**Hand-over after customer visit: self-driving disinfection fogger**

The customer is a specialist maker of hygiene equipment who sells through dealers. They want a mobile robot that drives itself round waiting halls, clinics and schools and fills the air with disinfectant mist. They expect 300 a year, in the middle of the price range. Dealers do the servicing with ordinary hand tools.

**Mist**
- 16 litres of water-based disinfectant on board, dilute chlorine types included.
- At least 2.3 litres an hour, released all round, 1.1 m or more above the floor, reaching 5 m.
- Cleaners fill it, empty it into a bucket and wash the wetted parts without taking the housing off. Spills while filling must not reach the electrics.

**Driving**
- 0.3 m/s among people, mapping its own way. It must see low obstacles and stop before downward stairs.
- With a full tank: ramps of 8 degrees and door sills of 10 mm. Floors are hard and may be damp from the mist.
- It passes 700 mm openings and turns on the spot in a 750 mm aisle.
- If it touches someone in front, it stops before the contact turns hard. An emergency stop is within reach from the front and from behind.
- Staff must be able to push it when it is switched off.

**Power**
- 4.5 hours of work on a charge, at an average draw of 200 W. It returns to a charging dock by itself, and a hand charger must work too.

**Size and mass**
- No higher than 1,450 mm.
- Under 55 kg empty, so that two people can lift it into a van.

The customer wants a clean, closed look with no cables outside. How it is built, and who makes what, is open.

The designer's answer:

## What the ramp and the aisle ask

I allow 48.4 kg empty, so 64.4 kg full, or 632 N.

- **Ramp:** 632 × sin 8° = 88 N, plus about 19 N of rolling drag (3 %), makes 107 N.
- **Aisle:** turning on the spot in 750 mm keeps every point within 375 mm of the centre. That points to a round base with its drive wheels on the centre line.
- **Energy:** 200 W for 4.5 h is 900 Wh. A 25.6 V, 40 Ah lithium iron phosphate pack holds 1,024 Wh.

## Main choices

| Question | Taken | Rejected, and why |
|---|---|---|
| Drive wheels | Sprung pair between four casters | Rigid pair: at the foot of an 8° ramp it hangs 10 mm clear and loses its drive |
| Mist source | Four ultrasonic discs, 4 × 0.65 = 2.6 L/h | Three give 1.95 L/h, under the target; six take 168 W of the 200 |
| Where the discs sit | Small tray inside the tank, at constant level | On the tank's floor the liquid over them would fall from about 200 mm to nothing |
| Laser scanner | In an open slit, looking out 270 mm above the floor | On the mast it looks over seats and luggage; in a front recess it is blind when backing |
| Washing | Hatch under the top deck | Lifting the body means unplugging screen, buttons and lights |

## Wheels that keep their load

The base is 530 mm across. Hub motors with 160 mm tyres stand at x = ±210. Each hangs on an aluminium slider with four ball bushings on two 12 mm rods. Two springs of about 2.55 N/mm, squeezed 22 mm, give 112 N per wheel. With 44 N of slider, motor and wheel, each tyre presses with 156 N, full or empty.

Travel is 14 mm down and 11 mm up. The ramp's foot and crest take 10 mm, and so does the sill.

- **Torque:** 107 N × 0.08 m / 2 = 4.3 N m per wheel, against 6 rated and 12 peak. No gearing is needed.
- **Holding:** 88 N × 0.08 / 2 = 3.5 N m, against a 5 N m spring-applied brake in each hub.
- **Grip:** 107 / 312 = 0.34 on the ramp. At its foot the wheels drop and keep only about 105 N each. The rear casters are still on the level there, so about 82 N will do, but that is a friction of nearly 0.4. The tyres are therefore of a soft wet-grip rubber, ordered for at least 0.45 on damp floors.
- **Sill:** the front casters carry up to 184 N. A 75 mm caster needs 0.93 of that to mount 10 mm: 171 N. With 13 N of drag on the other wheels that makes 7.4 N m per drive wheel, over the rated torque but under the peak, and a friction of 0.59.
- **Rods:** the wheel stands 50 mm outside them. With half the full robot on one wheel, 316 × 50 / 2 / 30 = 263 N on each bushing. Ball bushings need hardened rods for that: hardening the C45 isn't in the model yet and must be added.

## Stopping on touch

A foam contact edge covers the front half, 10 mm thick at the flanks and 55 mm ahead, where it can yield 40 mm. It drops two stop relays in series without any program. Both stop buttons, on the rear wall and the front console, act on the same relays.

On a damp level floor, even at a friction of only 0.3, 0.3 × 312 / 64.4 = 1.45 m/s², so the robot stops in 0.3² / 2.9 = 31 mm, plus the relays' delay.

Eight infrared sensors watch the floor. The foremost look down 213 mm ahead of the centre, while the trailing front casters touch at 125, so there are 88 mm to stop in. Just after backing, before the casters have swivelled, they touch at 169 and leave 44 mm. A button frees the brakes while held, so that staff can push the robot.

## From tank to outlets

A pump lifts liquid into the tray, and overflow holes keep about 40 mm over the discs. A blower draws air through the rear filter and drives the fog up a 75 mm pipe to four rising arms, whose condensate runs back. The outlets begin about 1,285 mm up.

Above 19 litres a standpipe spills under the robot, 32 mm below the tray's holes. The drain leaves level with the tank's floor. Its hose and cock are stowed behind a small front door and pull out to a bucket.

## Pieces, materials, processes

| Pieces | Material | Process at 300 a year | What it asks |
|---|---|---|---|
| Chassis plate; posts, brackets | Steel S235 | Laser, bend | Threads tapped in the sheet |
| Top and upper plates | Aluminium 6061-T6 | Laser, drill | Flat, 5 mm; about a third of steel's mass |
| Sliders; rods | 6061-T6; C45, chromed | Milled; turned and ground | Two set-ups; steps on one axis |
| Base shells, body | ABS | Vacuum formed, routed | Draft: 10° on the base's rim, 2 to 3° on the body |
| Tank | HDPE | Rotomoulded | 4 mm wall, draft from the belt both ways |
| Mist tray | PVC | Vacuum formed | 3° draft |
| Tank lid, tray cover; mast socket, filler neck | PVC | Milled; turned | Solvent-cemented joints |
| Drain niche and door, board shield | PA12 | Powder printed | Clips and bosses in one piece, no tool |
| Spray head, two halves | ABS | Injection moulded | 1.5° draft, seam low on the arms' sides |
| Gaskets, filter | Foam | Die cut | Flat outlines |

Parts that stand in the liquid are plastics, rubber, ceramic discs and 316 stainless; the drip tray under the tank is 304. The moulded head is the dearest tooling for this volume; I accept it for thin, drafted arms that are seen from every side.

Bought in: hub motors, casters, battery, driver, computer, scanner, atomisers, pump, blower, sensors and buttons.

## Keeping leads dry and out of sight

Every lead to the upper half rises through one 34 mm duct at the rear of the slit. Its lip stands 10 mm above the upper plate, and a rubber insert closes it. Duct, posts and down pipe hide about 32° from the scanner, all behind it. The motor leads hang in free loops for the suspension. The body's leads end in one plug behind the filter door, and those of the mist unit in one under the deck.

## Building and servicing

1. Chassis, casters, sliders, rods and springs. A bridge on each pair of rods holds the springs, so that the top plate goes on unloaded.
2. Electronics, then the battery from below.
3. Top plate with scanner, upper plate, tank, lid and frames.
4. Leads, base shells, body.
5. Mist tray through the hatch, deck, mast.

To wash it, pull the mast, undo four deck screws, one plug and four knurled nuts, and lift out cover and tray. For dealers, hex keys, spanners and pincers undo every screw, nut and clamp.

## Check against the brief

| Target | Verdict |
|---|---|
| 16 L; 2.3 L/h | 16 L met at the full mark. The discs make 2.6 L/h by rating, but some condenses and runs back: output to be tested |
| Release above 1.1 m; reach 5 m | Met, about 1.28 m; reach to be tested |
| 4.5 h | Met when new: 1,024 / 199 = 5.1 h, which leaves an eighth of the pack for ageing. At 80 %, a usual end of life, it gives only 4.1 h: the pack must grow, or be changed at 88 % |
| 200 W average | Not shown: 1 W under by reckoning, and the mean loads behind it must be listed. With 20 W to hold the brakes off and 12 W of light strips it would be about 220 W. So half voltage holds the brakes once they are off, 20 / 4 = 5 W, and the strips are dimmed by half: 220 − 15 − 6 = 199 W; to be tested |
| 0.3 m/s | Met on the level and uphill: 36 rpm of the motors' 180; missed on descents, at a third of that speed: the buyer must agree, or brakes, grip and edge must all grow, as an edge deep enough alone would be too long to turn in the aisle |
| 8° ramp, full | Met dry. On a wet ramp the foot alone takes 82 / 210 = 0.39, too much for plain tyres; the soft wet-grip rubber is ordered for 0.45 on damp floors, to be measured |
| 10 mm sill | Dry, from rest, to be tested; a damp floor needs a run-up, so the computer backs off and tries again at speed; to be tested |
| Openings, aisle | Met: 550 mm wide, 640 mm turning circle |
| Soft stop in front | Level, dead ahead: 31 mm against 40, which leaves 30 ms for relays and brakes; to be tested. Missed at the edge's shoulders, see below. Down a ramp at 0.3 m/s the spring brakes alone would leave 37 N and need about 80 mm, and on a damp one plain tyres would grip with only 94 N against a pull of 88. The computer therefore keeps to 0.1 m/s on every descent: in the same 30 ms the slope adds 88 / 64.4 × 0.03 = 0.04 m/s, and with 0.45 × 312 = 140 N of grip from the wet-grip tyres the brakes then need 0.14² × 64.4 / (2 × 37) = 17 mm, or 21 mm with the delay; to be tested |
| Mapping, low obstacles, stairs | Scanner, depth camera, five ultrasonic and eight floor sensors fitted; to be tested |
| Stops at both ends | Met: the front one is about 730 mm up, the rear one about 620 mm. On the body's shoulder, at 390 mm, the rear one would ask for a stoop and lie 210 mm under the 600 mm that ISO 13850 asks. On the rear wall its switch reaches 44 mm in and passes the mist board's shield by 28 mm |
| Pushing when switched off | Brakes freed by the button, but the driver shorts the motor windings without supply, and they drag; to be tested. If staff can't push it, a relay must open that short while the button is held |
| Height, empty mass | Height met: 1,312 mm. Mass not shown: 48.4 kg is allowed, but the drawn pieces come roughly to 9 (battery) + 7 (motors) + 5 (other bought parts) + 20 (metal) + 11 (plastics) + 1 (leads, screws) = 53 kg. A full parts list must settle it, and the load sums above be redone; to be confirmed by weighing |
| Filling, draining, washing | Met with the body shell in place; washing takes off mast and deck, and the bucket must be lower than the drain's sill at 294 mm. Spill sealing and chlorine resistance to be tested |
| Dock and hand charger | Contacts and socket provided; the dock and both chargers aren't in the model yet and must be specified; docking to be tested |
| No cables outside | Met |
| Middle price | Not costed; parts and tooling must be priced before release |

Two further weak spots. The 10 mm flanks of the edge soften only glancing contact. At its shoulders, 235 mm off the middle, it is only 21 mm deep along the travel, less than the 31 mm stop: missed there, so shoulders and flanks must be made deeper. An emergency stop with an empty tank can rock the robot on its front casters: it carries ½ × 48.4 × 0.3² = 2.2 J, against an estimated 15 J to topple it.

design.py (build123d, millimetres) builds the pieces and their assembly, and ends with product, the parts list, where each made piece names the folder of its shop programs. Its other words: bodies: what moves as one, the first standing still; joins: how the copies of a body hold; joints: a tree, each at 0 in the pose drawn; stops: copies that meet at the end of a range; rolls: how it runs on the floor; springs: their two ends; cables: drawn only; order: each copy with the way it comes from, and how far; show: about six seconds of the product at work; along: threaded on before the wire is fixed; carries: the load of its use; yearly: how many are made in a year; spec: the ratings, loads, sizes and flows of such a product; drives: what moves each axis; tools: tool points with their payload. Part 1 of 4:

FILE: design.py
"""Disinfection spraying mobile robot. It drives toward +y; the grille and the buttons are on its rear."""
import functools
import math

from build123d import *


UP = (Align.CENTER, Align.CENTER, Align.MIN)
DOWN = (Align.CENTER, Align.CENTER, Align.MAX)
SIDES = (-1, 1)
CLEAR = {3: 3.4, 4: 4.5, 5: 5.5, 6: 6.6}  # clearance holes, ISO 273 medium
SINK = {4: 9.0, 5: 11.2}  # countersinks for ISO 10642 heads

# Chassis
CHASSIS_Z, CHASSIS_T, CHASSIS_R = 81, 5, 258
TOP_Z, TOP_T, TOP_R = 235, 5, 252
FLOOR_Z = CHASSIS_Z + CHASSIS_T
POST_H = TOP_Z - FLOOR_Z
POST_T, POST_W, POST_FOOT, POST_FACE, POST_HOLES = 4, 20, 42, 261.8, (20, 34)
CASTER_X, CASTER_Y, CASTER_D, CASTER_TRAIL, CASTER_BOLTS, CASTER_T = 130, 147, 75, 22, (54, 32), 4  # as far out as they can swivel inside the shell
BATTERY, BATTERY_CORNER, BATTERY_Z, TERMINAL_X, TERMINAL_Y = (160, 225, 160), 12, 36, 40, -88
GAUGE_Y, GAUGE_NOSE = -92, (9, 8)  # the data socket of the battery's BMS
CRADLE_T, CRADLE_L, CRADLE_HALF, CRADLE_BOLTS = 2, 190, 105, (192, 160)
COVER_T, COVER_L, COVER_BOLTS, PAD_T, PAD_FREE = 1.5, 140, (192, 110), 4, 6
FUSE_H, FUSE_BORE, FUSE_COLLAR = 10, 8.4, 1.5
SHELF_Y, SHELF_T, SHELF_W, SHELF_L, SHELF_H, SHELF_FOOT, SHELF_BOLTS = 181, 2, 130, 92, 50, 18, (90, 112)
DRIVER, DRIVER_BOLTS, CONVERTER, CONVERTER_BOLTS = (140, 78, 32), (128, 64), (102, 74, 32), (90, 60)
BOARD, POWER_BOARD_SIZE, BOARD_CORNER, BOARD_BOLTS, STANDOFF_L, STANDOFF_D = (120, 80, 1.6), (160, 100), 3, (110, 70), 8, 4.2
FUSE_PEG, PEG_HOLE = (-55, 23), 2.4  # the drive fuse's holder is pegged to the power board
OVER_BATTERY = 220  # height of the leads that cross it
LAMP, LAMP_Y, LAMP_LEAD, LAMP_HOLE = (120, 10), 245, (76, 235), 14
CLIFF_R, CLIFF_ANGLES, CLIFF_Z, CLIFF_D, CLIFF_L = 246, (30, 66), 68, 12, 40  # M12 x 1 sensors, ahead of and behind the casters and each tyre's outer shoulder

# Plugs on the two boards: the middle of their pins. On each board, only plugs that may be swapped are alike
POWER_PLUGS = {"battery": (40, 40), "driver": (-71, 40), "mist": (-71, 5), "dock": (72, 40), "jack": (72, -2), "computer": (73, -37), "gauge": (29, -35), "cliffs": (-68, -20),
               "bus": (-67, -44), "front sonars": (-51, -44), "rear sonars": (-36, -44), "brakes": (-17, -44), "body": (9.5, -44), "edge": (31, -44),
               "rear strips": (42.5, -44), "front strips": (52.5, -44), "lamps": (62.5, -44)}
MIST_PLUGS = {"supply": (-38, -27), "bus": (-16, -30.5), "tank float": (4, -30.5), "lights": (37, -30.5), "tray": (-24, 30.5), "atomisers": (22, 30.5)}
XH_PITCH = 2.5

# Drive wheels and suspension
WHEEL_D, WHEEL_W, WHEEL_X = 160, 45, 210
DROOP, BUMP = 14, 11
AXLE_Z, AXLE_D, AXLE_FLAT, AXLE_END = WHEEL_D / 2, 16, 6, 72
ROD_X, ROD_Y, ROD_D, ROD_PLAY, ROD_TOP_D, ROD_STUD = 160, 42, 12, 0.05, 16, (8, 16)  # chrome takes 0.02 of the play
ROD_FIT, ROD_FLOAT, ROD_NUT_ROOM = 8.1, 8.5, 18  # one stud locates each pair of rods; the others follow the slider until their nuts are tightened
BUFFER_T, BUSH_D, BUSH_L, BUSH_PLAY = 2, 21, 30, 0.03  # LM12UU ball bushings; a press would pinch them, so retaining compound holds them
SLIDER, SLIDER_BORE, LUG_W, LUG_H = (40, 112, 2 * BUSH_L + 3), 13, 52, 27.5
SLIDER_Z = FLOOR_Z + BUFFER_T + DROOP
ROD_STEP = SLIDER[2] + DROOP + BUMP + 2 * BUFFER_T
CLAMP_T, CLAMP_BOLTS = 6, (22, 30)  # its screws take 3 N m
BRIDGE_T, BRIDGE_W, BRIDGE_BOLTS, BRIDGE_FLOAT = 6, 24, 32, 5.8
BRIDGE_Z = TOP_Z - BRIDGE_T
SPRING_D, SPRING_WIRE, SPRING_COILS, SPRING_FREE = 22, 2, 8, 86  # 56 N each as fitted; with the wheel hanging, the bridge's nuts start on the free springs
SPRING_L = BRIDGE_Z - SLIDER_Z - SLIDER[2]

# Base shell and slit
BASE_R, BASE_WALL, BASE_Z, BASE_TOP, BASE_ROUND, RIM_R, RIM_SLOPE = 265, 3, 28, 242, 7, 240, 10  # the rim's slope is draft
POST_ANGLES, SHELL_SCREW_Z = (25, 59), (118, 203)  # degrees from the rear and from the front
STRIP_H, STRIP_T, STRIP_GAP, STRIP_FEED, LOW_STRIP_Z, HIGH_STRIP_Z, LEAD_HOLE = 8, 2.5, 0.8, 3, 89, 341, 5  # gap and feed in degrees
BUMPER_Z, BUMPER_H, BUMPER_T, BUMPER_ROUND = 52, 36, 10, 8
BUMPER_FLANK, BUMPER_DEPTH, BUMPER_HOLE = 28, 55, 12
SONAR_Z, SONAR_HOLE, SIDE_SONAR = 205, 25, 84  # a few degrees rearward, clear of the seam
FRONT_SONARS = (138, 180, 222)
USB_Z, USB_HOLE = 209, (16, 8)
CONTACT_Z, CONTACT_ANGLE, CONTACT_D, CONTACT_T, CONTACT_STUD = 160, 8, 28, 4, 16
LINER_T, LINER_R, LINER_BOLTS = 5, RIM_R - 0.5, (220, 220)
SLIT_Z, UPPER_Z, UPPER_T, UPPER_R = TOP_Z + TOP_T, 289, 5, 257.3
RIM_SEAL = 5
SLIT_POST_D, SLIT_POSTS = 20, [(side * x, y) for x, y in ((125, -145), (185, 60)) for side in SIDES]
DUCT_Y, DUCT_D, DUCT_SPIGOT, DUCT_BORE, DUCT_LIP, DUCT_LANE, DUCT_INSERT = -182, 50, 40, 34, 10, 10, 12
SPONGE_T, SPONGE_GAP = 3, 2  # the seals of duct and filler cap, free and squeezed
LIDAR_Y, LIDAR_D, LIDAR_BOLTS, LIDAR_BASE = 160, 76, (40, 40), 18
STAGE_Z = UPPER_Z + UPPER_T

# Body shell
BODY_WALL, BODY_Z, BAND_TOP, FLARE_TOP, BODY_TOP = 4, 288, 348, 428, 780
BODY_HALF, BODY_CORNER, BODY_DRAFT, BAND_R, CHEEK_ROUND = 186, 36, 2.5, 263, 13
FLARE = (0, 0.05, 0.16, 0.33, 0.52, 0.71, 0.87, 0.97, 1)  # from square to round, every 10 mm down
CHANNEL_HALF, DECK_Z, DECK_REAR, DECK_FRONT, DECK_ROUND, LEDGE_Z = 141, 768, -158, 118, 10, 720
DECK_T, DECK_W, DECK_LIP, CHEEK_INNER, CHANNEL_ROUND = 3, 272, 15, 8, 4
TAPE = 0.2  # under the legend plate
HATCH, HATCH_Y, HATCH_ROUND, HATCH_CORNER = (230, 224), -16, 20, 89.5  # under the deck, for the mist tray; one corner stays for the filler
DECK_BOLTS, DECK_Y, DECK_NUT, DECK_GAP, DECK_GASKET = (248, 236), -18, (6, 11, 13), 1, (268, 256, 1.5)  # the rivet nuts' barrel, collar and length
DECK_TOP = DECK_Z + DECK_GAP + DECK_T
SEAM_Z, SEAM_W, SEAM_DEPTH = 565, 1.2, 0.8  # a groove in the one moulding
BROW_Y, BROW_SLOPE, BROW_ROUND = 126, 35, 40  # the cheeks fall away toward the console
REAR_STOP, BUTTON_HOLE, POWER_Z = (-102, 190), 22.5, 314  # the rear stop is over 600 mm up, beside the mist board; 22 mm panel holes, IEC 60947-5-1
DOOR, DOOR_UP, DOOR_GAP, DOOR_MAGNETS = (166, 118, 4), 61, 0.5, (154, 104)
SLOT, SLOT_PITCH, SLOT_ROWS, SLOT_COLUMN, SLOT_LOW, GRIP = (41, 4), 8, (12, 9, 12), 50, -48, (46, 14)
FILTER, FILTER_LEDGE, GRIP_DEPTH, GRIP_HOOK = (140, 102, 10), 6, 13, 6
LEVEL_LAMP, JACK = (113, 267), (107, 10)  # across and up the rear face
CONSOLE_SLOPE, SCREEN_DOWN, SCREEN_HOLE, FRONT_STOP, RELEASE_HOLE = 63, 64, (166, 98), (112, 42), 12.2
CAMERA_Z, LENS_HOLE, LENS_PITCH, CAMERA_POST, SPEAKER_UP = 515, 20, 28, 18, 172
SEAT, SEAT_TURN, SEAT_TILT, SEAT_WASHER = (199.4, 138, 397), 11, 35, 4
BRACKET_T, BRACKET_W, BRACKET_TAB, BRACKET_FOOT, BRACKET_HOLE, BRACKET_BOLTS = 4, 26, 16, 30, 20, 12
CLIP, CLIP_EYE, CLIP_PAD, CLIP_X, CLIP_UPS, CLIP_Z, CLIP_ALONG = (20, 12), (14, 6), 1.5, 130, (100, 220), 700, 60  # they hold the body's leads to its wall

# Tank and mist unit
DRIP, DRIP_T, MAT_T, MAT_FREE = (340, 258, 7), 1, 7, 10  # the soft mat takes up the scatter of the tank's height
TANK, TANK_WALL, TANK_CORNER, TANK_ROUND = (328, 254, 362), 4, 40, 10
TANK_ROWS = ((0, 9), (156, 6), (169, 0.3), (181, 0))  # height and inset, mirrored about the belt
TANK_Z = STAGE_Z + DRIP_T + MAT_T
TANK_TOP, TANK_FLOOR, FULL = TANK_Z + TANK[2], TANK_Z + TANK_WALL, 225  # depth of 16 litres
MOUTH, MOUTH_R, INSERT_D, GASKET_GAP, GASKET_T = (244, 172), 20, 7, 3.5, 5
LID, LID_Z = (290, 216, 12), TANK_TOP + GASKET_GAP
LID_TOP = LID_Z + LID[2]
LID_BOLTS = [(i * x, j * y) for x, y in ((60, 97), (134, 55)) for i in SIDES for j in SIDES]
FRAME_T, FRAME_W, FRAME_Y, FRAME_FOOT, FRAME_TAB, FRAME_GATE, FRAME_BOLTS = 1.5, 170, 130, 26, 40, (50, 55), (140, 292)
MIST_Z, SHIELD, SHIELD_WALL, LOOM_Z, LOOM_BOLTS = 610, (128, 120, 18.5), 1.5, 476, 60  # the mist board stands above the intake, the body's socket behind it
MIST_SOCKET_Y = -112  # on the rear frame's tab, under the hatch
SUMP, SUMP_Y, SUMP_ROUND = (40, 60, 5), 122, 6
DRAIN_Z, DRAIN_D, DRAIN_BORE, DRAIN_Y, DRAIN_STUB = TANK_Z + 8, 12, 8, 117, 9  # the bore's lower edge is level with the tank's floor
BARB, BARB_NECK = (11.5, 6), (10.6, 10)  # diameter and length, for a 10 mm hose
DRAIN_HOSE, DRAIN_BEND, DRAIN_RUN, COCK_HALF = (10, 14), 30, 40, 15
COCK_Y = DRAIN_Y + DRAIN_STUB + BARB_NECK[1] + BARB[1] + 3 * DRAIN_BEND
NICHE, NICHE_Y, NICHE_R, NICHE_WALL, NICHE_BOLTS, DRAIN_NOTCH = (90, 39), 212, 258, 2.5, (30, 203), (90, 58)
DRAIN_DOOR_T, DRAIN_BOLTS, DRAIN_BOSS, DRAIN_BOSS_Y, DRAIN_SEAT_Y, PAN_H, PAN_WALL = 2.5, (39, 33), 11, 250, 254, 5, 1.2
OVERFLOW, OVERFLOW_D, OVERFLOW_BORE, OVERFLOW_Z, OVERFLOW_TOP = (-122, -60), 16, 12, 290, 576  # it runs from 19 litres on, 32 under the mist tray's holes
DOWN_D, DOWN_BORE, DOWN_Z, OUTLET_D, OUTLET_FLANGE, OUTLET_SOCKET = 25, 21, 40, 30, (36, 1.5), 12
POT_R, POT_H, POT_WALL, POT_DRAFT, POT_FLANGE, POT_FLAT, POT_LEVEL, POT_LEADS = 68, 135, 2.5, 3, 158, 76, 66, (14, 31.5)  # the flat clocks the tray in the lid
POT_HOLE, POT_PLAY, POT_SEAL, POT_SEAL_GAP = 147, 0.5, (146, 169, 3), 2
POT_TOP = LID_TOP - POT_SEAL_GAP
POT_Z = POT_TOP - POT_H
POT_COVER_D, POT_COVER_T, EAR_R = 176, 8, 8
POT_STUDS = [(side * x, y) for x, y in ((42, 80), (56, -71)) for side in SIDES]  # unevenly, so that the cover fits one way only
POT_COVER_TOP = LID_TOP + POT_COVER_T
ATOMISER_D, ATOMISER_H, ATOMISER_PITCH = 42, 28, 48
RISER_Y, RISER_D, RISER_BORE, RISER_Z, RISER_L = 47, 12, 8, 372, 250
PUMP_H, HOSE_L = 40, 45
BLOWER_X, BLOWER_PORT, BLOWER_BOLTS, BLOWER_AXIS = -59.5, (18, 34), [(-80, -18), (-80, 18)], (18, 42)
LEAD_PORT, LEAD_PORT_D, LEAD_LANE, TANK_FLOAT, POT_FLOAT = (57, 0), 22, 5.5, (-102, -45), (0, -52)
FILLER, NECK_D, NECK_SPIGOT, NECK_BORE, NECK_H, CAP_D, CAP_THREAD, CAP_REACH = (102, 66), 50, 44, 38, 77.5, 50, 40, 13
SPILL_D, SPILL_H = 64, 12
CAP_Z = LID_TOP + NECK_H + SPONGE_GAP
CAP_H, FINGER_D, FINGER_X, FINGER_DEPTH = DECK_TOP - CAP_Z, 18, 13, 8
SOCKET_D, SOCKET_SKIRT, SOCKET_BORE, SOCKET_H, SOCKET_DROP, MAST_SEAT = 90, 76, 68, 78, 32, 3
KEY_UP, KEY_D, KEY_L = 8, 8, 10
RING_UP, RING_CORD, GROOVE_D, GROOVE_W = 67, 3, 80.2, 4.15  # for an O-ring 75 x 3, squeezed 13% and fitted with silicone grease

# Mast and spray head
MAST_D, MAST_WALL, MAST_PLAY = 75, 2.5, 0.6  # 75 mm PVC pipe, EN 1452
COLLAR_D, COLLAR_H, COLLAR_BORE, COLLAR_BOLT_R = 120, 24, 77, 47
WIPER_D, WIPER_T = 84, 5  # a sponge ring in the collar keeps the mast's run-off out of the body
HEAD_Z, HUB_D, HUB_SHOULDER, HEAD_TURN = 1229, 96, (14, 16), 45
HEAD_WALL, HEAD_RIB, HEAD_DRAFT, HEAD_SOCKET, HEAD_PORT = 2.5, 1.7, 1.5, 10, 70.5
ARM_L, ARM_ROOT, ARM_TIP, ARM_ROUND = 176, (56, 0, 56), (33, 56, 83), 5  # width before draft, underside, top
MAST_Z = POT_COVER_TOP + MAST_SEAT
MAST_L = HEAD_Z + HEAD_SOCKET - MAST_Z


def sin(angle):
    return math.sin(math.radians(angle))


def cos(angle):
    return math.cos(math.radians(angle))


def tan(angle):
    return math.tan(math.radians(angle))


def corners(size, x=0, y=0):
    """The four places of a rectangular bolt pattern."""
    return [(x + i * size[0] / 2, y + j * size[1] / 2) for i in SIDES for j in SIDES]


def around(angle, radius, z, tilt=0):
    """A seat on a round wall, so many degrees from the rear: its z points outward and its y up."""
    return Rot(0, 0, angle) * Pos(0, -radius, z) * Rot(90 - tilt, 0, 0)


def band_r(z):
    return BAND_R + (BAND_TOP - z) * tan(2)


FLIP = Rot(180, 0, 0)
REAR = around(0, BODY_HALF, FLARE_TOP, BODY_DRAFT)
FRONT = around(180, BODY_HALF, FLARE_TOP, BODY_DRAFT)
CONSOLE = around(180, DECK_FRONT, DECK_Z, 90 - CONSOLE_SLOPE)
DOOR_SEAT = REAR * Pos(0, DOOR_UP)
SCREEN_SEAT = CONSOLE * Pos(0, -SCREEN_DOWN)
CAMERA_SEAT = FRONT * Pos(0, CAMERA_Z - FLARE_TOP)
SPEAKER_SEAT = FRONT * Pos(0, SPEAKER_UP)
STOP_SEATS = [REAR * Pos(*REAR_STOP), CONSOLE * Pos(FRONT_STOP[0], -FRONT_STOP[1])]
RELEASE_SEAT = CONSOLE * Pos(-FRONT_STOP[0], -FRONT_STOP[1])
DRAIN_SEAT = around(180, band_r(STAGE_Z + NICHE[1]), STAGE_Z + NICHE[1], 2) * Pos(0, -DRAIN_NOTCH[1] / 2)
DRAIN_SCREWS = [around(180, DRAIN_BOSS_Y, DRAIN_BOLTS[1]) * Pos(side * DRAIN_BOLTS[0], 0) for side in SIDES]  # above the upper plate
POWER_SEAT = around(0, band_r(POWER_Z), POWER_Z, 2)
POST_TURNS = [turn + side * angle for turn in (0, 180) for angle in POST_ANGLES for side in SIDES]
SONAR_TURNS = [-SIDE_SONAR, SIDE_SONAR, *FRONT_SONARS]
CONTACT_SEATS = [around(180 + side * CONTACT_ANGLE, BASE_R, CONTACT_Z) for side in SIDES]
BODY_SEATS = [Pos(i * SEAT[0], j * SEAT[1], SEAT[2]) * Rot(0, 0, i * (90 + j * SEAT_TURN)) for i in SIDES for j in SIDES]
BRACKET_BACK = BODY_WALL + SEAT_WASHER - 0.7  # from the shell's skin to the bracket's tab
BRACKET_TOP = SEAT[2] - BRACKET_BACK * sin(SEAT_TILT) - STAGE_Z
BRACKET_OUT = BRACKET_TAB * sin(SEAT_TILT) - BRACKET_BACK * cos(SEAT_TILT)
BRACKETS = [seat * Pos(0, -BRACKET_OUT, STAGE_Z - SEAT[2]) for seat in BODY_SEATS]
POSTS = [Rot(0, 0, turn) * Pos(0, -POST_FACE, FLOOR_Z) for turn in POST_TURNS]
CASTERS = corners((2 * CASTER_X, 2 * CASTER_Y))
RODS = corners((2 * ROD_X, 2 * ROD_Y))
BRIDGE_HOLES = corners((2 * ROD_X, BRIDGE_BOLTS))
CLIFFS = [place for angle in CLIFF_ANGLES for place in corners((2 * CLIFF_R * sin(angle), 2 * CLIFF_R * cos(angle)))]
DECK_HOLES = corners(DECK_BOLTS, 0, DECK_Y)
NICHE_HOLES = [(side * NICHE_BOLTS[0], NICHE_BOLTS[1]) for side in SIDES]


def plan(place):
    return place.position.X, place.position.Y


POST_FEET = [plan(post * Pos(0, hole)) for post in POSTS for hole in POST_HOLES]
POST_HEADS = [plan(post * Pos(0, POST_HOLES[0])) for post in POSTS]
CASTER_HOLES = [hole for caster in CASTERS for hole in corners(CASTER_BOLTS, *caster)]
SHELF_HOLES = [hole for side in SIDES for hole in corners(SHELF_BOLTS, 0, side * SHELF_Y)]
BRACKET_HOLES = [plan(bracket * Pos(side * BRACKET_BOLTS / 2, BRACKET_HOLE)) for bracket in BRACKETS for side in SIDES]
COLLAR_HOLES = [(COLLAR_BOLT_R * cos(angle), COLLAR_BOLT_R * sin(angle)) for angle in (90, 210, 330)]
SPEAKER_HOLES = [(0, 0), *[(r * cos(360 * k / n), r * sin(360 * k / n)) for r, n in ((9, 6), (18, 12)) for k in range(n)]]


# ---- Shared features

def turned(*points):
    """A solid of revolution about z, from points (radius, z)."""
    with BuildPart() as body:
        with BuildSketch(Plane.XZ):
            Polygon(*points, align=None)
        revolve(axis=Axis.Z)
    return body.part


def bent(points, thickness, radius, width):
    """A strip bent along points (y, z) of its middle, as wide as width along x."""
    path = [Vector(point) for point in points]
    normals = [(b - a).normalized().rotate(Axis.Z, 90) for a, b in zip(path, path[1:])]
    mitres = [(a + b) * (thickness / 2 / (1 + a.dot(b))) for a, b in zip(normals[:1] + normals, normals + normals[-1:])]
    with BuildPart() as strip:
        with BuildSketch(Plane.YZ) as section:
            Polygon(*[p - m for p, m in zip(path, mitres)], *[p + m for p, m in zip(path, mitres)][::-1], align=None)
            for point, mitre, a, b in zip(path[1:], mitres[1:], normals, normals[1:]):
                inward = mitre * math.copysign(1, a.cross(b).Z)
                fillet(section.vertices().sort_by_distance(point + inward)[0], radius)
                fillet(section.vertices().sort_by_distance(point - inward)[0], radius + thickness)
        extrude(amount=width / 2, both=True)
    return strip.part


def hat(inside, height, foot, thickness, width):
    """A top-hat section across y: feet on z = 0, the crown's far side at height."""
    y, top, end = (inside + thickness) / 2, height - math.copysign(thickness / 2, height), inside / 2 + thickness + foot
    return bent([(-end, thickness / 2), (-y, thickness / 2), (-y, top), (y, top), (y, thickness / 2), (end, thickness / 2)], thickness, thickness, width)


def slab(size, radius, low, high):
    """A block with rounded upright corners."""
    with BuildPart() as block:
        with BuildSketch(Plane.XY.offset(low)):
            RectangleRounded(size[0], size[1], radius)
        extrude(amount=high - low)
    return block.part


def blind(diameter, depth, drill=None, deeper=0):
    """The room of a hole that goes down from z = 0; a tapped one runs on at its drill's size, to the drill's point."""
    r = (drill or diameter) / 2
    step = [(r, -depth), (r, -depth - deeper)] if drill else []
    return turned((0, 0), (diameter / 2, 0), (diameter / 2, -depth), *step, (0, -depth - deeper - r / tan(59)))


# ---- Base shell

@functools.cache
def base_form(inset, low=BASE_Z):
    """The drum of the base, whose top rises toward the middle as draft for the forming tool."""
    with BuildPart() as form:
        with BuildSketch(Plane.XZ) as profile:
            edge = BASE_TOP - inset + inset * tan(RIM_SLOPE)
            Polygon((0, low), (BASE_R - inset, low), (BASE_R - inset, edge), (0, edge + (BASE_R - inset) * tan(RIM_SLOPE)), align=None)
            fillet(profile.vertices().group_by(Axis.X)[-1].sort_by(Axis.Y)[-1], BASE_ROUND - inset)
        revolve(axis=Axis.Z)
    return form.part


def base_holes(front):
    """Seats and diameters of the round holes in one half of the base shell, as it lies at the rear."""
    holes = [(around(turn, BASE_R, z), CLEAR[4]) for turn in POST_TURNS[:4] for z in SHELL_SCREW_Z]
    holes += [(around(side * STRIP_FEED, BASE_R, LOW_STRIP_Z), LEAD_HOLE) for side in SIDES]
    if front:
        holes += [(around(turn - 180, BASE_R, SONAR_Z), SONAR_HOLE) for turn in FRONT_SONARS]
        holes += [(around(side * CONTACT_ANGLE, BASE_R, CONTACT_Z), CLEAR[6]) for side in SIDES]
        return holes + [(around(0, BASE_R, BUMPER_Z), BUMPER_HOLE)]
    return holes + [(around(side * SIDE_SONAR, BASE_R, SONAR_Z), SONAR_HOLE) for side in SIDES]


def base_half(front):
    with BuildPart() as shell:
        add(base_form(0))
        add(base_form(BASE_WALL), mode=Mode.SUBTRACT)
        with Locations((0, 0, TOP_Z)):
            Cylinder(RIM_R, 80, align=UP, mode=Mode.SUBTRACT)
        split(bisect_by=Plane.XZ.offset(0.3))
        for seat, diameter in base_holes(front):
            with Locations(seat):
                Cylinder(diameter / 2, 12, mode=Mode.SUBTRACT)
        if not front:
            with Locations(around(0, BASE_R, USB_Z)):
                add(slab(USB_HOLE, 3.5, -6, 1), mode=Mode.SUBTRACT)
    return shell.part


def make_rear_base_shell():
    return base_half(False)


def make_front_base_shell():
    return base_half(True)


def make_slit_liner():
    with BuildPart() as liner:
        with BuildSketch():
            Circle(LINER_R)
            for places, diameter in ((SLIT_POSTS, SLIT_POST_D + 1), ([(0, DUCT_Y)], DUCT_D + 1), ([(0, LIDAR_Y)], LIDAR_D + 2), (corners(LINER_BOLTS), 5.5),
                                     (RODS, ROD_NUT_ROOM), (BRIDGE_HOLES, 12), ([OVERFLOW], DOWN_D + 1)):
                with Locations(*places):
                    Circle(diameter / 2, mode=Mode.SUBTRACT)
        extrude(amount=LINER_T)
    return liner.part


# ---- Body shell

def flare_section(z, half, corner, radius, share):
    """Eight tangent arcs: a rounded square at share 0, a circle at share 1."""
    joint = 34
    x = half * (1 - share) + share * radius * cos(joint)
    y = (half - corner) * (1 - share) + share * radius * sin(joint)
    bulge = x + y * tan(joint * share / 2)
    peak = (x + y) / 2 + (x - y) / 2 * tan((45 - joint * share) / 2)
    side = Edge.make_three_point_arc((x, -y, z), (bulge, 0, z), (x, y, z)) if share else Edge.make_line((x, -y, z), (x, y, z))
    bend = Edge.make_three_point_arc((x, y, z), (peak, peak, z), (y, x, z))
    return Wire([edge.rotate(Axis.Z, 90 * k) for k in range(4) for edge in (side, bend)])


def deck_channel(inset):
    """The room between the cheeks: rear ledge, deck seat and console."""
    reach, top = 220, 850
    with BuildPart() as channel:
        with BuildSketch(Plane.YZ) as profile:
            Polygon((-reach, LEDGE_Z - 6), (DECK_REAR - 2, LEDGE_Z), (DECK_REAR, DECK_Z), (DECK_FRONT, DECK_Z),
                    (reach, DECK_Z - (reach - DECK_FRONT) * tan(CONSOLE_SLOPE)), (reach, top), (-reach, top), align=None)
            fillet(profile.vertices().filter_by_position(Axis.Y, LEDGE_Z, LEDGE_Z), 5)
            fillet(profile.vertices().filter_by_position(Axis.Y, DECK_Z, DECK_Z), DECK_ROUND)
        extrude(amount=CHANNEL_HALF + 10, both=True)
        for side in SIDES:
            split(bisect_by=Plane((side * CHANNEL_HALF, 0, DECK_Z), z_dir=(-side, 0, tan(3))))
        fillet([edge for edge in channel.edges() if abs(edge.center().X) > 100 and abs(edge.center().Y) < reach - 1 and edge.center().Z < top - 1], CHANNEL_ROUND)
        if inset:
            offset(amount=inset)
    return channel.part


@functools.cache
def body_form(inset):
    """The body as one solid: its skin at inset 0, its inside at the wall's thickness."""
    drop = 0.4 * inset
    with BuildPart() as form:
        with BuildSketch(Plane.XY.offset(FLARE_TOP - drop)):
            RectangleRounded(2 * (BODY_HALF - inset + drop * tan(BODY_DRAFT)), 2 * (BODY_HALF - inset + drop * tan(BODY_DRAFT)), BODY_CORNER - inset)
        extrude(amount=BODY_TOP - FLARE_TOP + 10, taper=BODY_DRAFT)
        with BuildSketch(Plane.YZ) as brow:
            y, top = BROW_Y - inset * tan(BROW_SLOPE / 2), BODY_TOP - inset
            Polygon((-BAND_R, top), (y, top), (BAND_R, top - (BAND_R - y) * tan(BROW_SLOPE)), (BAND_R, top + 50), (-BAND_R, top + 50), align=None)
            fillet(brow.vertices().sort_by_distance((y, top))[0], BROW_ROUND - inset)
        extrude(amount=BAND_R, both=True, mode=Mode.SUBTRACT)
        fillet(form.edges(Select.NEW), CHEEK_ROUND - inset)
        add(deck_channel(inset), mode=Mode.SUBTRACT)
        fillet(form.edges(Select.NEW), CHEEK_INNER - inset)
        rises = [0, *[above - below for below, above in zip(FLARE, FLARE[2:])], 0]  # where the flare lies flatter, its inside drops more and draws in less
        rows = [(FLARE_TOP - 10 * k, BAND_R, share, rise / max(rises)) for k, (share, rise) in enumerate(zip(FLARE, rises))]
        rows += [(z, band_r(z), 1, 0) for z in range(BAND_TOP - 10, BODY_Z - 30, -10)]
        rows = [(z - drop * (1 + flat / 2), r, share, inset * (1 - flat / 7)) for z, r, share, flat in rows]
        add(Solid.make_loft([flare_section(z, BODY_HALF - wall + drop * tan(BODY_DRAFT), BODY_CORNER - wall, r - wall, share) for z, r, share, wall in rows]))
    return form.part


WINDOW_ROUND = 6
BODY_WINDOWS = [(DOOR_SEAT, (DOOR[0] + 2 * DOOR_GAP, DOOR[1] + 2 * DOOR_GAP), BODY_WALL + 1.5), (SCREEN_SEAT, SCREEN_HOLE, BODY_WALL + 1.5), (DRAIN_SEAT, DRAIN_NOTCH, BODY_WALL + 5)]
FILLER_PORT = CAP_D + 4
BODY_HOLES = [
    *[(seat, BUTTON_HOLE) for seat in (*STOP_SEATS, POWER_SEAT)],
    (RELEASE_SEAT, RELEASE_HOLE),
    *[(Pos(*hole, DECK_Z), DECK_NUT[0]) for hole in DECK_HOLES],
    *[(SPEAKER_SEAT * Pos(hole), 4) for hole in SPEAKER_HOLES],
    *[(CAMERA_SEAT * Pos(k * LENS_PITCH, 0), LENS_HOLE) for k in (-1, 0, 1)],
    *[(REAR * Pos(place), 8.2) for place in (LEVEL_LAMP, JACK)],
    (around(STRIP_FEED, band_r(HIGH_STRIP_Z), HIGH_STRIP_Z), LEAD_HOLE)]
BODY_SCREWS = [seat * Rot(90 - SEAT_TILT, 0, 0) for seat in BODY_SEATS]


def hatch():
    """The opening under the deck. One corner is cut off, square to the way to the filler."""
    with BuildSketch() as opening:
        with Locations((0, HATCH_Y)):
            Rectangle(*HATCH)
        toward = Vector(FILLER).normalized()
        split(bisect_by=Plane(toward * HATCH_CORNER, z_dir=-toward))
        fillet(opening.vertices(), HATCH_ROUND)
    return opening.sketch


def seam_outline(inset):
    """The body's section at the seam: its size and its corners' radius."""
    inset += (SEAM_Z - FLARE_TOP) * tan(BODY_DRAFT)
    return (2 * (BODY_HALF - inset), 2 * (BODY_HALF - inset)), BODY_CORNER - inset


def make_body_shell():
    with BuildPart() as shell:
        add(body_form(0))
        add(body_form(BODY_WALL), mode=Mode.SUBTRACT)
        split(bisect_by=Plane.XY.offset(BODY_Z))
        cuts = [seat * slab(size, WINDOW_ROUND, -depth, 1) for seat, size, depth in BODY_WINDOWS]
        cuts += [Pos(*FILLER, DECK_Z + 1) * blind(FILLER_PORT, BODY_WALL + 2)]
        cuts += [seat * Pos(0, 0, 1) * blind(diameter, BODY_WALL + 3) for seat, diameter in BODY_HOLES]
        sink = turned((0, 1), (SINK[4] / 2 + 1, 1), (CLEAR[4] / 2, (CLEAR[4] - SINK[4]) / 2), (CLEAR[4] / 2, -7), (0, -7))
        add(cuts + [seat * sink for seat in BODY_SCREWS], mode=Mode.SUBTRACT)
        with BuildSketch(Plane.XY.offset(DECK_Z + 1)):
            add(hatch())
        extrude(amount=-BODY_WALL - 2, mode=Mode.SUBTRACT)
        with BuildSketch(Plane.XY.offset(SEAM_Z)):
            Rectangle(2 * BODY_HALF, 2 * BODY_HALF)
            size, radius = seam_outline(SEAM_DEPTH)
            RectangleRounded(*size, radius, mode=Mode.SUBTRACT)
        extrude(amount=SEAM_W / 2, both=True, mode=Mode.SUBTRACT)
    return shell.part


def make_deck():
    with BuildPart() as deck:
        rear = DECK_REAR - 1.5 - DECK_T / 2
        add(bent([(DECK_FRONT - 6, DECK_T / 2), (rear, DECK_T / 2), (rear, -DECK_LIP)], DECK_T, DECK_ROUND, DECK_W))
        fillet(deck.edges().filter_by(Axis.Z).group_by(Axis.Y)[-1], 6)
        for places, diameter in (([(0, 0)], COLLAR_BORE + 1), ([FILLER], FILLER_PORT), (COLLAR_HOLES + DECK_HOLES, 5)):
            with Locations(*places):
                Hole(diameter / 2)
    return deck.part


def make_deck_gasket():
    with BuildPart() as gasket:
        with BuildSketch():
            with Locations((0, DECK_Y)):
                RectangleRounded(*DECK_GASKET[:2], 6)
            add(hatch(), mode=Mode.SUBTRACT)
            add(punch(([FILLER], FILLER_PORT), (DECK_HOLES, DECK_NUT[1] + 1)), mode=Mode.SUBTRACT)
        extrude(amount=DECK_GASKET[2])
    return gasket.part


GRIP_UP = SLOT_LOW + (SLOT_ROWS[0] - 1) * SLOT_PITCH + 2
CUP, CUP_UP = (GRIP[0] + 3, GRIP[1] + GRIP_HOOK + 3), GRIP_UP - GRIP_HOOK / 2


def make_filter_door():
    with BuildPart() as door:
        add(slab(DOOR, 5.5, -DOOR[2], 0))
        with BuildSketch():
            with Locations(*[((column - 1) * SLOT_COLUMN, SLOT_LOW + row * SLOT_PITCH) for column, rows in enumerate(SLOT_ROWS) for row in range(rows)]):
                SlotOverall(*SLOT)
        extrude(amount=-DOOR[2], mode=Mode.SUBTRACT)
        with Locations((0, CUP_UP)):
            add(slab(CUP, 5.5, -GRIP_DEPTH - 1.2, 0))
            add(slab((GRIP[0], GRIP[1] + GRIP_HOOK), 4, -GRIP_DEPTH, -2), mode=Mode.SUBTRACT)
        with Locations((0, GRIP_UP)):
            add(slab(GRIP, 4, -GRIP_DEPTH, 0), mode=Mode.SUBTRACT)
        with Locations(*[(*place, -DOOR[2]) for place in corners(DOOR_MAGNETS)]):
            Cylinder(3.1, 2, align=UP, mode=Mode.SUBTRACT)
    return door.part


# ---- Mast and spray head

COLLAR_PROFILE = [(COLLAR_D / 2, 0), (COLLAR_D / 2, 3), (COLLAR_BORE / 2 + 3.5, COLLAR_H - 4), (COLLAR_BORE / 2 + 2, COLLAR_H)]


def make_mast_collar():
    bore = COLLAR_BORE / 2
    with BuildPart() as collar:
        add(turned((bore, WIPER_T), (WIPER_D / 2, WIPER_T), (WIPER_D / 2, 0), *COLLAR_PROFILE, (bore + 0.5, COLLAR_H), (bore, COLLAR_H - 0.5)))
        with Locations(*[Pos(hole) * FLIP for hole in COLLAR_HOLES]):
            add(blind(4, 10, 3.3, 2), mode=Mode.SUBTRACT)
    return collar.part


KEY_SLOT, KEY_FLARE, MAST_LEAD_IN = KEY_D + 0.6, 4, (1.2, 3)  # the flared notch that clocks the mast, and the taper that opens the O-ring


def make_mast():
    with BuildPart() as mast:
        bore, skin = MAST_D / 2 - MAST_WALL, MAST_D / 2
        add(turned((bore, 0), (skin - MAST_LEAD_IN[0], 0), (skin, MAST_LEAD_IN[1]), (skin, MAST_L), (bore, MAST_L)))
        with BuildSketch(Plane.XZ):
            SlotCenterToCenter(2 * KEY_UP, KEY_SLOT, rotation=90)
            Trapezoid(KEY_SLOT + 2 * KEY_FLARE, KEY_FLARE, 45, align=(Align.CENTER, Align.MIN))
        extrude(amount=-MAST_D, mode=Mode.SUBTRACT)
    return mast.part


def arm(which, r):
    """The arms' width (0), underside (1) or top (2) at a radius."""
    return ARM_ROOT[which] + (ARM_TIP[which] - ARM_ROOT[which]) * r / ARM_L


def head_seam(r):
    return arm(1, r) + ARM_ROUND + 0.3


def under_seam(reach=2 * ARM_L):
    return turned((0, -20), (reach, -20), (reach, head_seam(reach)), (0, head_seam(0)))


@functools.cache
def head_form(inset):
    """The head as one solid: a cross in plan between two cones, and the hub. Inside, it runs on past the outlets."""
    reach, hub = ARM_L + 20, HUB_D / 2 - inset
    with BuildPart() as form:
        with BuildSketch(Plane.XY.offset(-5)) as outline:
            with PolarLocations(0, 4):
                Polygon((0, inset - arm(0, 0) / 2), (reach, inset - arm(0, reach) / 2), (reach, arm(0, reach) / 2 - inset), (0, arm(0, 0) / 2 - inset), align=None)
            fillet(outline.vertices().sort_by_distance((0, 0))[:4], 12 + inset)
        extrude(amount=105, taper=HEAD_DRAFT)
        add(turned((0, arm(1, 0) + inset), (reach + 10, arm(1, reach + 10) + inset), (reach + 10, arm(2, reach + 10) - inset), (10, arm(2, 10) - inset), (0, arm(2, 10) - inset)), mode=Mode.INTERSECT)
        fillet([edge for edge in form.edges(Select.NEW) if 20 < math.hypot(edge.center().X, edge.center().Y) < ARM_L], ARM_ROUND - inset)
        seam, (inward, upward) = head_seam(HUB_D / 2), HUB_SHOULDER
        add(turned((0, arm(1, 0) + inset - 1), (hub - 0.3, arm(1, hub) + inset - 1), (hub, seam - inset / 2.6), (hub - inward, seam + upward - inset / 2.6), (0, seam + upward - inset / 2.6)))
        if not inset:
            for turn in range(0, 360, 90):
                for lean in (-12, 5):
                    split(bisect_by=Plane(Rot(0, 0, turn) * Pos(ARM_L, 0, head_seam(ARM_L)) * Rot(0, lean - 90, 0)))
    return form.part


def make_head_cover():
    with BuildPart() as cover:
        add(head_form(0))
        add(head_form(HEAD_WALL), mode=Mode.SUBTRACT)
        add(under_seam(), mode=Mode.SUBTRACT)
    return cover.part


def head_skirts():
    """The hub's rim and the socket for the mast, which hang from the floor."""
    rim, bore, port, top = HUB_D / 2 - 0.3, MAST_D / 2 + 0.05, MAST_D / 2 - MAST_WALL, arm(1, HUB_D / 2) - 1
    return [turned((rim - 0.2, 0), (rim, top), (rim - HEAD_RIB, top), (rim - HEAD_RIB + 0.2, 0)),
            turned((bore + 0.5, 0), (bore + HEAD_RIB, 0), (bore + HEAD_RIB + 0.2, HEAD_SOCKET + 3), (port, HEAD_SOCKET + 1.5), (port, HEAD_SOCKET), (bore, HEAD_SOCKET), (bore + 0.15, 1))]


def make_head_floor():
    with BuildPart() as floor:
        add(head_form(0))
        add(head_form(HEAD_WALL), mode=Mode.SUBTRACT)
        add(under_seam(), mode=Mode.INTERSECT)
        add(head_skirts())
        Cylinder(HEAD_PORT / 2, 60, mode=Mode.SUBTRACT)
    return floor.part


# ---- Chassis

def punch(*groups):
    """Round holes: each group is (places, diameter)."""
    with BuildSketch() as holes:
        for places, diameter in groups:
            with Locations(*places):
                Circle(diameter / 2)
    return holes.sketch


CHASSIS_TAPS = [(CASTER_HOLES + corners(CRADLE_BOLTS), 5), (SHELF_HOLES + corners(DRIVER_BOLTS, 0, -SHELF_Y) + corners(CONVERTER_BOLTS, 0, SHELF_Y) + corners(COVER_BOLTS), 4)]
CHASSIS_DRILLED = [(POST_FEET, CLEAR[4]), (RODS[::2], ROD_FIT), (RODS[1::2], ROD_FLOAT)]
TOP_TAPS, TOP_SINKS = [(corners(LINER_BOLTS), 4)], [(POST_HEADS, 4)]
UPPER_TAPS = [(corners(FRAME_BOLTS), 5), (NICHE_HOLES, 4)]
LAMP_LEADS = [(side * LAMP_LEAD[0], side * LAMP_LEAD[1]) for side in SIDES]


def make_chassis_plate():
    with BuildPart() as plate:
        with BuildSketch():
            Circle(CHASSIS_R)
            RectangleRounded(BATTERY[0] + 3, BATTERY[1] + 3, BATTERY_CORNER, mode=Mode.SUBTRACT)
            for turn in (0, 180):
                with Locations(Rot(0, 0, turn) * Pos(WHEEL_X + 1, 0)):
                    RectangleRounded(WHEEL_W + 10, WHEEL_D + 14, 12, mode=Mode.SUBTRACT)
                with Locations(Rot(0, 0, turn) * Pos(ROD_X, 0)):
                    RectangleRounded(2 * (ROD_X - CRADLE_HALF - 2), LUG_W + 6, 6, mode=Mode.SUBTRACT)
            add(punch(*CHASSIS_TAPS, *CHASSIS_DRILLED, (CLIFFS, CLIFF_D), (LAMP_LEADS, LAMP_HOLE), ([OVERFLOW], DOWN_D + 1)), mode=Mode.SUBTRACT)
        extrude(amount=CHASSIS_T)
    return plate.part


def make_top_plate():
    with BuildPart() as plate:
        with BuildSketch():
            Circle(TOP_R)
            add(punch(*TOP_TAPS, (SLIT_POSTS, CLEAR[6]), ([(0, DUCT_Y)], DUCT_SPIGOT + 0.5), ([(0, LIDAR_Y)], 16), (corners(LIDAR_BOLTS, 0, LIDAR_Y), CLEAR[3]),
                      (RODS, ROD_NUT_ROOM), (BRIDGE_HOLES, BRIDGE_FLOAT), ([OVERFLOW], DOWN_D + 1)), mode=Mode.SUBTRACT)
        extrude(amount=TOP_T)
        for places, size in TOP_SINKS:
            with Locations(*[(*place, TOP_T) for place in places]):
                CounterSinkHole(CLEAR[size] / 2, SINK[size] / 2, counter_sink_angle=90)
    return plate.part


def make_upper_plate():
    with BuildPart() as plate:
        with BuildSketch():
            Circle(UPPER_R)
            add(punch(*UPPER_TAPS, (SLIT_POSTS, CLEAR[6]), (BRACKET_HOLES, CLEAR[4]), ([(0, DUCT_Y)], DUCT_SPIGOT + 0.5), ([OVERFLOW], OUTLET_D + 0.5)), mode=Mode.SUBTRACT)
        extrude(amount=UPPER_T)
    return plate.part


POST_TAPS = [*[(Pos(0, hole) * FLIP, 4) for hole in POST_HOLES], (Pos(0, POST_HOLES[0], POST_H), 4), *[(around(0, 0, z - FLOOR_Z), 4) for z in SHELL_SCREW_Z]]


def make_shell_post():
    half = POST_T / 2
    with BuildPart() as post:
        add(bent([(POST_FOOT, half), (half, half), (half, POST_H - half), (POST_FOOT, POST_H - half)], POST_T, POST_T, POST_W))
        for seat, size in POST_TAPS:
            with Locations(seat):
                Cylinder(size / 2, POST_T, align=DOWN, mode=Mode.SUBTRACT)
    return post.part


def make_battery_tray():
    """It hangs under the chassis plate, so that the battery comes out downward."""
    with BuildPart() as tray:
        inside = BATTERY[0] + 2
        add(hat(inside, BATTERY_Z - CHASSIS_Z, CRADLE_HALF - inside / 2 - CRADLE_T, CRADLE_T, CRADLE_L))
        with Locations(*corners(CRADLE_BOLTS[::-1])):
            Hole(CLEAR[5] / 2)
    return tray.part


def make_battery_cover():
    with BuildPart() as cover:
        inside = BATTERY[0] + 2
        add(hat(inside, BATTERY_Z + BATTERY[2] + PAD_T + COVER_T - FLOOR_Z, CRADLE_HALF - inside / 2 - COVER_T, COVER_T, COVER_L))
        with Locations(*corners(COVER_BOLTS[::-1])):
            Hole(CLEAR[4] / 2)
    return cover.part


def make_battery_pad():
    return slab((BATTERY[0] - 20, COVER_L - 20), 8, 0, PAD_FREE)


def make_electronics_shelf():
    with BuildPart() as shelf:
        add(hat(SHELF_L, SHELF_H, SHELF_FOOT, SHELF_T, SHELF_W))
        for pattern, diameter in ((SHELF_BOLTS, CLEAR[4]), (BOARD_BOLTS, STANDOFF_D)):
            with Locations(*corners(pattern)):
                Hole(diameter / 2)
    return shelf.part


def bare_board(size):
    with BuildPart() as board:
        add(slab(size, BOARD_CORNER, 0, BOARD[2]))
        with Locations(*corners(BOARD_BOLTS)):
            Hole(1.6)
    return board.part


def make_power_board():
    with BuildPart() as board:
        add(bare_board(POWER_BOARD_SIZE))
        with Locations(FUSE_PEG):
            Hole(PEG_HOLE / 2)
    return board.part


def make_mist_board():
    return bare_board(BOARD)


LEAD_UP = 3.4  # of a level plug's lead over its board
SPACER_L, SPACER_STUD = SHIELD[2] - SHIELD_WALL, 6  # the spacers hold the mist board, so that its shield goes on after its plugs


def make_board_shield():
    """It closes the mist board in against its frame, and has a notch for each lead. z = 0 is the board's face."""
    rim = FRAME_T - STANDOFF_L - BOARD[2] + 0.5
    with BuildPart() as shield:
        add(slab(SHIELD, 5, rim, SHIELD[2]))
        add(slab((SHIELD[0] - 2 * SHIELD_WALL, SHIELD[1] - 2 * SHIELD_WALL), 5 - SHIELD_WALL, rim, SHIELD[2] - SHIELD_WALL), mode=Mode.SUBTRACT)
        with Locations(*corners(BOARD_BOLTS)):
            Hole(CLEAR[3] / 2)
        for x, y in MIST_PLUGS.values():
            with BuildSketch(Plane.XZ):
                with Locations((x, rim)):
                    SlotCenterToCenter(2 * (LEAD_UP - rim), 7, rotation=90)
            extrude(amount=-math.copysign(SHIELD[1], y), mode=Mode.SUBTRACT)
    return shield.part


SLIT_POST_L, POST_THREAD = UPPER_Z - SLIT_Z, 15


def make_slit_post():
    with BuildPart() as post:
        Cylinder(SLIT_POST_D / 2, SLIT_POST_L, align=UP)
        chamfer(post.edges().filter_by(GeomType.CIRCLE), 0.5)
        with Locations(FLIP, Pos(0, 0, SLIT_POST_L)):
            add(blind(6, POST_THREAD, 5, 3), mode=Mode.SUBTRACT)
    return post.part


DUCT_L = SLIT_POST_L - SPONGE_GAP
DUCT_TOP = SLIT_POST_L + UPPER_T + DUCT_LIP  # its lip, its seal and its insert keep spills out of the base
DUCT_LEADS = {"mist": 6, "camera": 4, "screen": 4, "jack": 4, "body": 6, "bus": 3.5}  # diameters, clockwise from the left
DUCT_LANES = {name: (-DUCT_LANE * cos(60 * k), DUCT_LANE * sin(60 * k)) for k, name in enumerate(DUCT_LEADS)}


def make_harness_duct():
    bore, spigot, body = DUCT_BORE / 2, DUCT_SPIGOT / 2, DUCT_D / 2
    return turned((bore + 1, -TOP_T), (spigot - 0.5, -TOP_T), (spigot, 0.5 - TOP_T), (spigot, 0), (body, 0), (body, DUCT_L), (spigot, DUCT_L),
                  (spigot, DUCT_TOP - 0.5), (spigot - 0.5, DUCT_TOP), (bore + 1, DUCT_TOP), (bore, DUCT_TOP - 1), (bore, 1 - TOP_T))


def make_charging_contact():
    return turned((0, -CONTACT_STUD), (2.3, -CONTACT_STUD), (3, 0.7 - CONTACT_STUD), (3, 0), (CONTACT_D / 2, 0), (CONTACT_D / 2, CONTACT_T - 1), (CONTACT_D / 2 - 1, CONTACT_T), (0, CONTACT_T))


# ---- Suspension

ROD_L, ROD_PILOT, CLAMP_THREAD, SLOT_W = BRIDGE_Z - FLOOR_Z, 3, 14, AXLE_D + 0.1
AXLE_UP = AXLE_Z - SLIDER_Z


def make_guide_rod():
    low, high, stud, reach = (ROD_D - ROD_PLAY) / 2, ROD_TOP_D / 2, ROD_STUD[0] / 2, ROD_STUD[1]
    return turned((0, -reach), (stud - 0.8, -reach), (stud, 0.8 - reach), (stud, 0), (low - 0.5, 0), (low, 0.5), (low, ROD_STEP), (high, ROD_STEP),
                  (high, ROD_L - 0.5), (high - 0.5, ROD_L), (stud, ROD_L), (stud, ROD_L + reach - 0.8), (stud - 0.8, ROD_L + reach), (0, ROD_L + reach))


def make_spring_bridge():
    """It shuts both springs in on their rods, so that the top plate goes on and off unloaded."""
    with BuildPart() as bridge:
        with BuildSketch():
            SlotCenterToCenter(2 * ROD_Y, BRIDGE_W, rotation=90)
            add(punch(([(0, side * ROD_Y) for side in SIDES], ROD_FLOAT), ([(0, side * BRIDGE_BOLTS / 2) for side in SIDES], 5)), mode=Mode.SUBTRACT)
        extrude(amount=BRIDGE_T)
    return bridge.part


def make_slider():
    with BuildPart() as slider:
        add(slab(SLIDER, 5, 0, SLIDER[2]))
        Box(SLIDER[0], LUG_W, LUG_H, align=DOWN)
        with Locations((0, 0, AXLE_UP + AXLE_D / 2)):
            Box(SLIDER[0], SLOT_W, LUG_H, align=DOWN, mode=Mode.SUBTRACT)
        with Locations((0, -ROD_Y), (0, ROD_Y)):
            seat = (BUSH_D + BUSH_PLAY) / 2
            add(turned((0, 0), (seat + 0.5, 0), (seat, 0.5), (seat, 2 * BUSH_L), (0, 2 * BUSH_L)), mode=Mode.SUBTRACT)
            Hole(SLIDER_BORE / 2)
        with Locations(*[Pos(*place, -LUG_H) * FLIP for place in corners(CLAMP_BOLTS)]):
            add(blind(6, CLAMP_THREAD, 5, 3), mode=Mode.SUBTRACT)
    return slider.part


def make_axle_clamp():
    with BuildPart() as clamp:
        add(slab((SLIDER[0], LUG_W), 3, 0, CLAMP_T))
        with Locations(*corners(CLAMP_BOLTS)):
            Hole(CLEAR[6] / 2)
    return clamp.part


def ring(bore, outside, height):
    with BuildPart() as body:
        Cylinder(outside / 2, height, align=UP)
        Hole(bore / 2)
    return body.part

def make_spring():
    return ring(SPRING_D - 2 * SPRING_WIRE, SPRING_D, SPRING_L)


# ---- Upper frame and tank

BRACKET_TAPS = [*[(Pos(side * BRACKET_BOLTS / 2, BRACKET_HOLE) * FLIP, 4) for side in SIDES], (around(0, -BRACKET_TAB * sin(SEAT_TILT), BRACKET_TOP, SEAT_TILT), 4)]


def make_body_bracket():
    half = BRACKET_T / 2
    knee = BRACKET_TOP - BRACKET_TAB * cos(SEAT_TILT) - half * tan(SEAT_TILT / 2)
    tab = BRACKET_TAB + 10
    with BuildPart() as bracket:
        add(bent([(BRACKET_FOOT, half), (half, half), (half, knee), (half + tab * sin(SEAT_TILT), knee + tab * cos(SEAT_TILT))], BRACKET_T, BRACKET_T, BRACKET_W))
        for seat, size in BRACKET_TAPS:
            with Locations(seat * Pos(0, 0, 0.5)):
                Cylinder(size / 2, BRACKET_T + 1, align=DOWN, mode=Mode.SUBTRACT)
    return bracket.part


def make_drip_tray():
    """Four flanges on a floor."""
    # Sealant closes its corners
    with BuildPart() as tray:
        for turn, (across, along) in zip((0, 90), (DRIP[1::-1], DRIP[:2])):
            y, half = across / 2 - DRIP_T / 2, DRIP_T / 2
            with Locations(Rot(0, 0, turn)):
                add(bent([(-y, DRIP[2]), (-y, half), (y, half), (y, DRIP[2])], DRIP_T, DRIP_T, along - 6 * DRIP_T))
        with Locations(OVERFLOW):
            Hole(OUTLET_D / 2 + 0.25)
    return tray.part


def make_tray_outlet():
    """It takes the drip tray's and the overflow's liquid into the down pipe. z = 0 is the tray's floor."""
    seat, socket, body = UPPER_Z - STAGE_Z - DRIP_T, DOWN_D / 2 + 0.05, OUTLET_D / 2
    low, (flange, high) = seat - OUTLET_SOCKET, OUTLET_FLANGE
    return turned((socket + 0.5, low), (body - 0.5, low), (body, low + 0.5), (body, 0), (flange / 2, 0), (flange / 2, high), (socket - 0.8, high), (socket - 0.8, seat), (socket, seat), (socket, low + 0.5))


def make_down_pipe():
    return ring(DOWN_BORE, DOWN_D, UPPER_Z - DOWN_Z)


def make_overflow_pipe():
    return ring(OVERFLOW_BORE, OVERFLOW_D, OVERFLOW_TOP - OVERFLOW_Z)


def make_tank_mat():
    """It is notched round the sump and the tray's outlet."""
    with BuildPart() as mat:
        with BuildSketch():
            RectangleRounded(*LID[:2], 21)
            with Locations((0, SUMP_Y)):
                RectangleRounded(SUMP[0] + 8, 2 * SUMP[1] + 8, 10, mode=Mode.SUBTRACT)
            with Locations((OVERFLOW[0] - OUTLET_D, OVERFLOW[1])):
                RectangleRounded(2 * OUTLET_D + OUTLET_FLANGE[0] + 4, OUTLET_FLANGE[0] + 4, 10, mode=Mode.SUBTRACT)
        extrude(amount=MAT_FREE)
    return mat.part


FRAME_H = LID_TOP - STAGE_Z
FRAME_BOARD, FRAME_CAMERA, FRAME_LOOM = [around(180, FRAME_T, z - STAGE_Z) for z in (MIST_Z, CAMERA_Z, LOOM_Z)]
FRAME_TOP = Pos(0, -MIST_SOCKET_Y - FRAME_Y, FRAME_H + FRAME_T)
CAMERA_LUGS, LOOM_LUGS = [[(side * pitch / 2, 0) for side in SIDES] for pitch in (BOARD_BOLTS[0], LOOM_BOLTS)]
FRAME_STANDOFFS = [seat * Pos(place) for seat, places in ((FRAME_BOARD, corners(BOARD_BOLTS)), (FRAME_CAMERA, CAMERA_LUGS), (FRAME_LOOM, LOOM_LUGS), (FRAME_TOP, LOOM_LUGS)) for place in places]


def make_tank_frame():
    half = FRAME_T / 2
    with BuildPart() as frame:
        add(bent([(FRAME_FOOT, half), (half, half), (half, FRAME_H + half), (-FRAME_TAB, FRAME_H + half)], FRAME_T, FRAME_T, FRAME_W))
        with BuildSketch(Plane.XZ):
            RectangleRounded(FRAME_GATE[0], 2 * FRAME_GATE[1], 10)
        extrude(amount=FRAME_FOOT, both=True, mode=Mode.SUBTRACT)
        for x, y in ((FRAME_BOLTS[0] / 2, FRAME_BOLTS[1] / 2), LID_BOLTS[3]):
            with Locations(*[(side * x, y - FRAME_Y) for side in SIDES]):
                Hole(CLEAR[5] / 2)
        with Locations(*FRAME_STANDOFFS):
            Cylinder(STANDOFF_D / 2, 4 * FRAME_T, mode=Mode.SUBTRACT)
    return frame.part


@functools.cache
def tank_form(inset):
    """The tank as one solid, drafted from its belt toward both ends. A rib runs down its front into the sump."""
    rows = [(max(z, inset), step + inset) for z, step in TANK_ROWS]
    with BuildPart() as form:
        for z, step in rows + [(TANK[2] - z, step) for z, step in rows[-2::-1]]:
            with BuildSketch(Plane.XY.offset(z)):
                RectangleRounded(TANK[0] - 2 * step, TANK[1] - 2 * step, TANK_CORNER - step)
        loft(ruled=True)
        ends = form.edges().group_by(Axis.Z)
        fillet(ends[0] + ends[-1], TANK_ROUND - inset)
        with BuildPart() as sump:
            with BuildSketch(Plane.XY.offset(inset - SUMP[2])):
                with Locations((0, SUMP_Y - SUMP[1] / 2)):
                    RectangleRounded(SUMP[0] - 2 * inset, SUMP[1] - 2 * inset, 10 - inset)
            extrude(amount=TANK_ROWS[2][0] + SUMP[2] - inset, taper=-1)
            fillet(sump.edges().group_by(Axis.Z)[0], SUMP_ROUND - inset)
        fillet(form.edges(Select.NEW), 2 + inset)
    return form.part


TANK_DRAIN, TANK_OVERFLOW = around(180, SUMP_Y, DRAIN_Z - TANK_Z), Pos(OVERFLOW) * FLIP


def make_tank():
    with BuildPart() as tank:
        add(tank_form(0))
        add(tank_form(TANK_WALL), mode=Mode.SUBTRACT)
        with BuildSketch(Plane.XY.offset(TANK[2])):
            RectangleRounded(*MOUTH, MOUTH_R)
            add(punch((LID_BOLTS, INSERT_D)))
        extrude(amount=-TANK_WALL - 1, mode=Mode.SUBTRACT)
        for seat, diameter in ((TANK_DRAIN, DRAIN_D), (TANK_OVERFLOW, OVERFLOW_D)):
            with Locations(seat):
                Cylinder(diameter / 2, 4 * TANK_WALL, mode=Mode.SUBTRACT)
    return tank.part


BARB_TIP = 9.6


def hose_tail(start):
    """The outline of a barbed tail, as points (radius, z) from start on."""
    ridge = start + BARB_NECK[1]
    return [(BARB_NECK[0] / 2, start), (BARB_NECK[0] / 2, ridge), (BARB[0] / 2, ridge), (BARB_TIP / 2, ridge + BARB[1]), (DRAIN_BORE / 2, ridge + BARB[1])]


def make_drain_pipe():
    return turned((DRAIN_BORE / 2, 0), (DRAIN_D / 2, 0), (DRAIN_D / 2, DRAIN_STUB), *hose_tail(DRAIN_STUB))


NOZZLE_D, NOZZLE_L, NOZZLE_CAP, JAW_X, JAW_W, JAW_T, JAW_CATCH = 12, 26, (15, 10, 2), 23.5, 14, 2.6, 0.6  # the cap's diameter, depth and floor
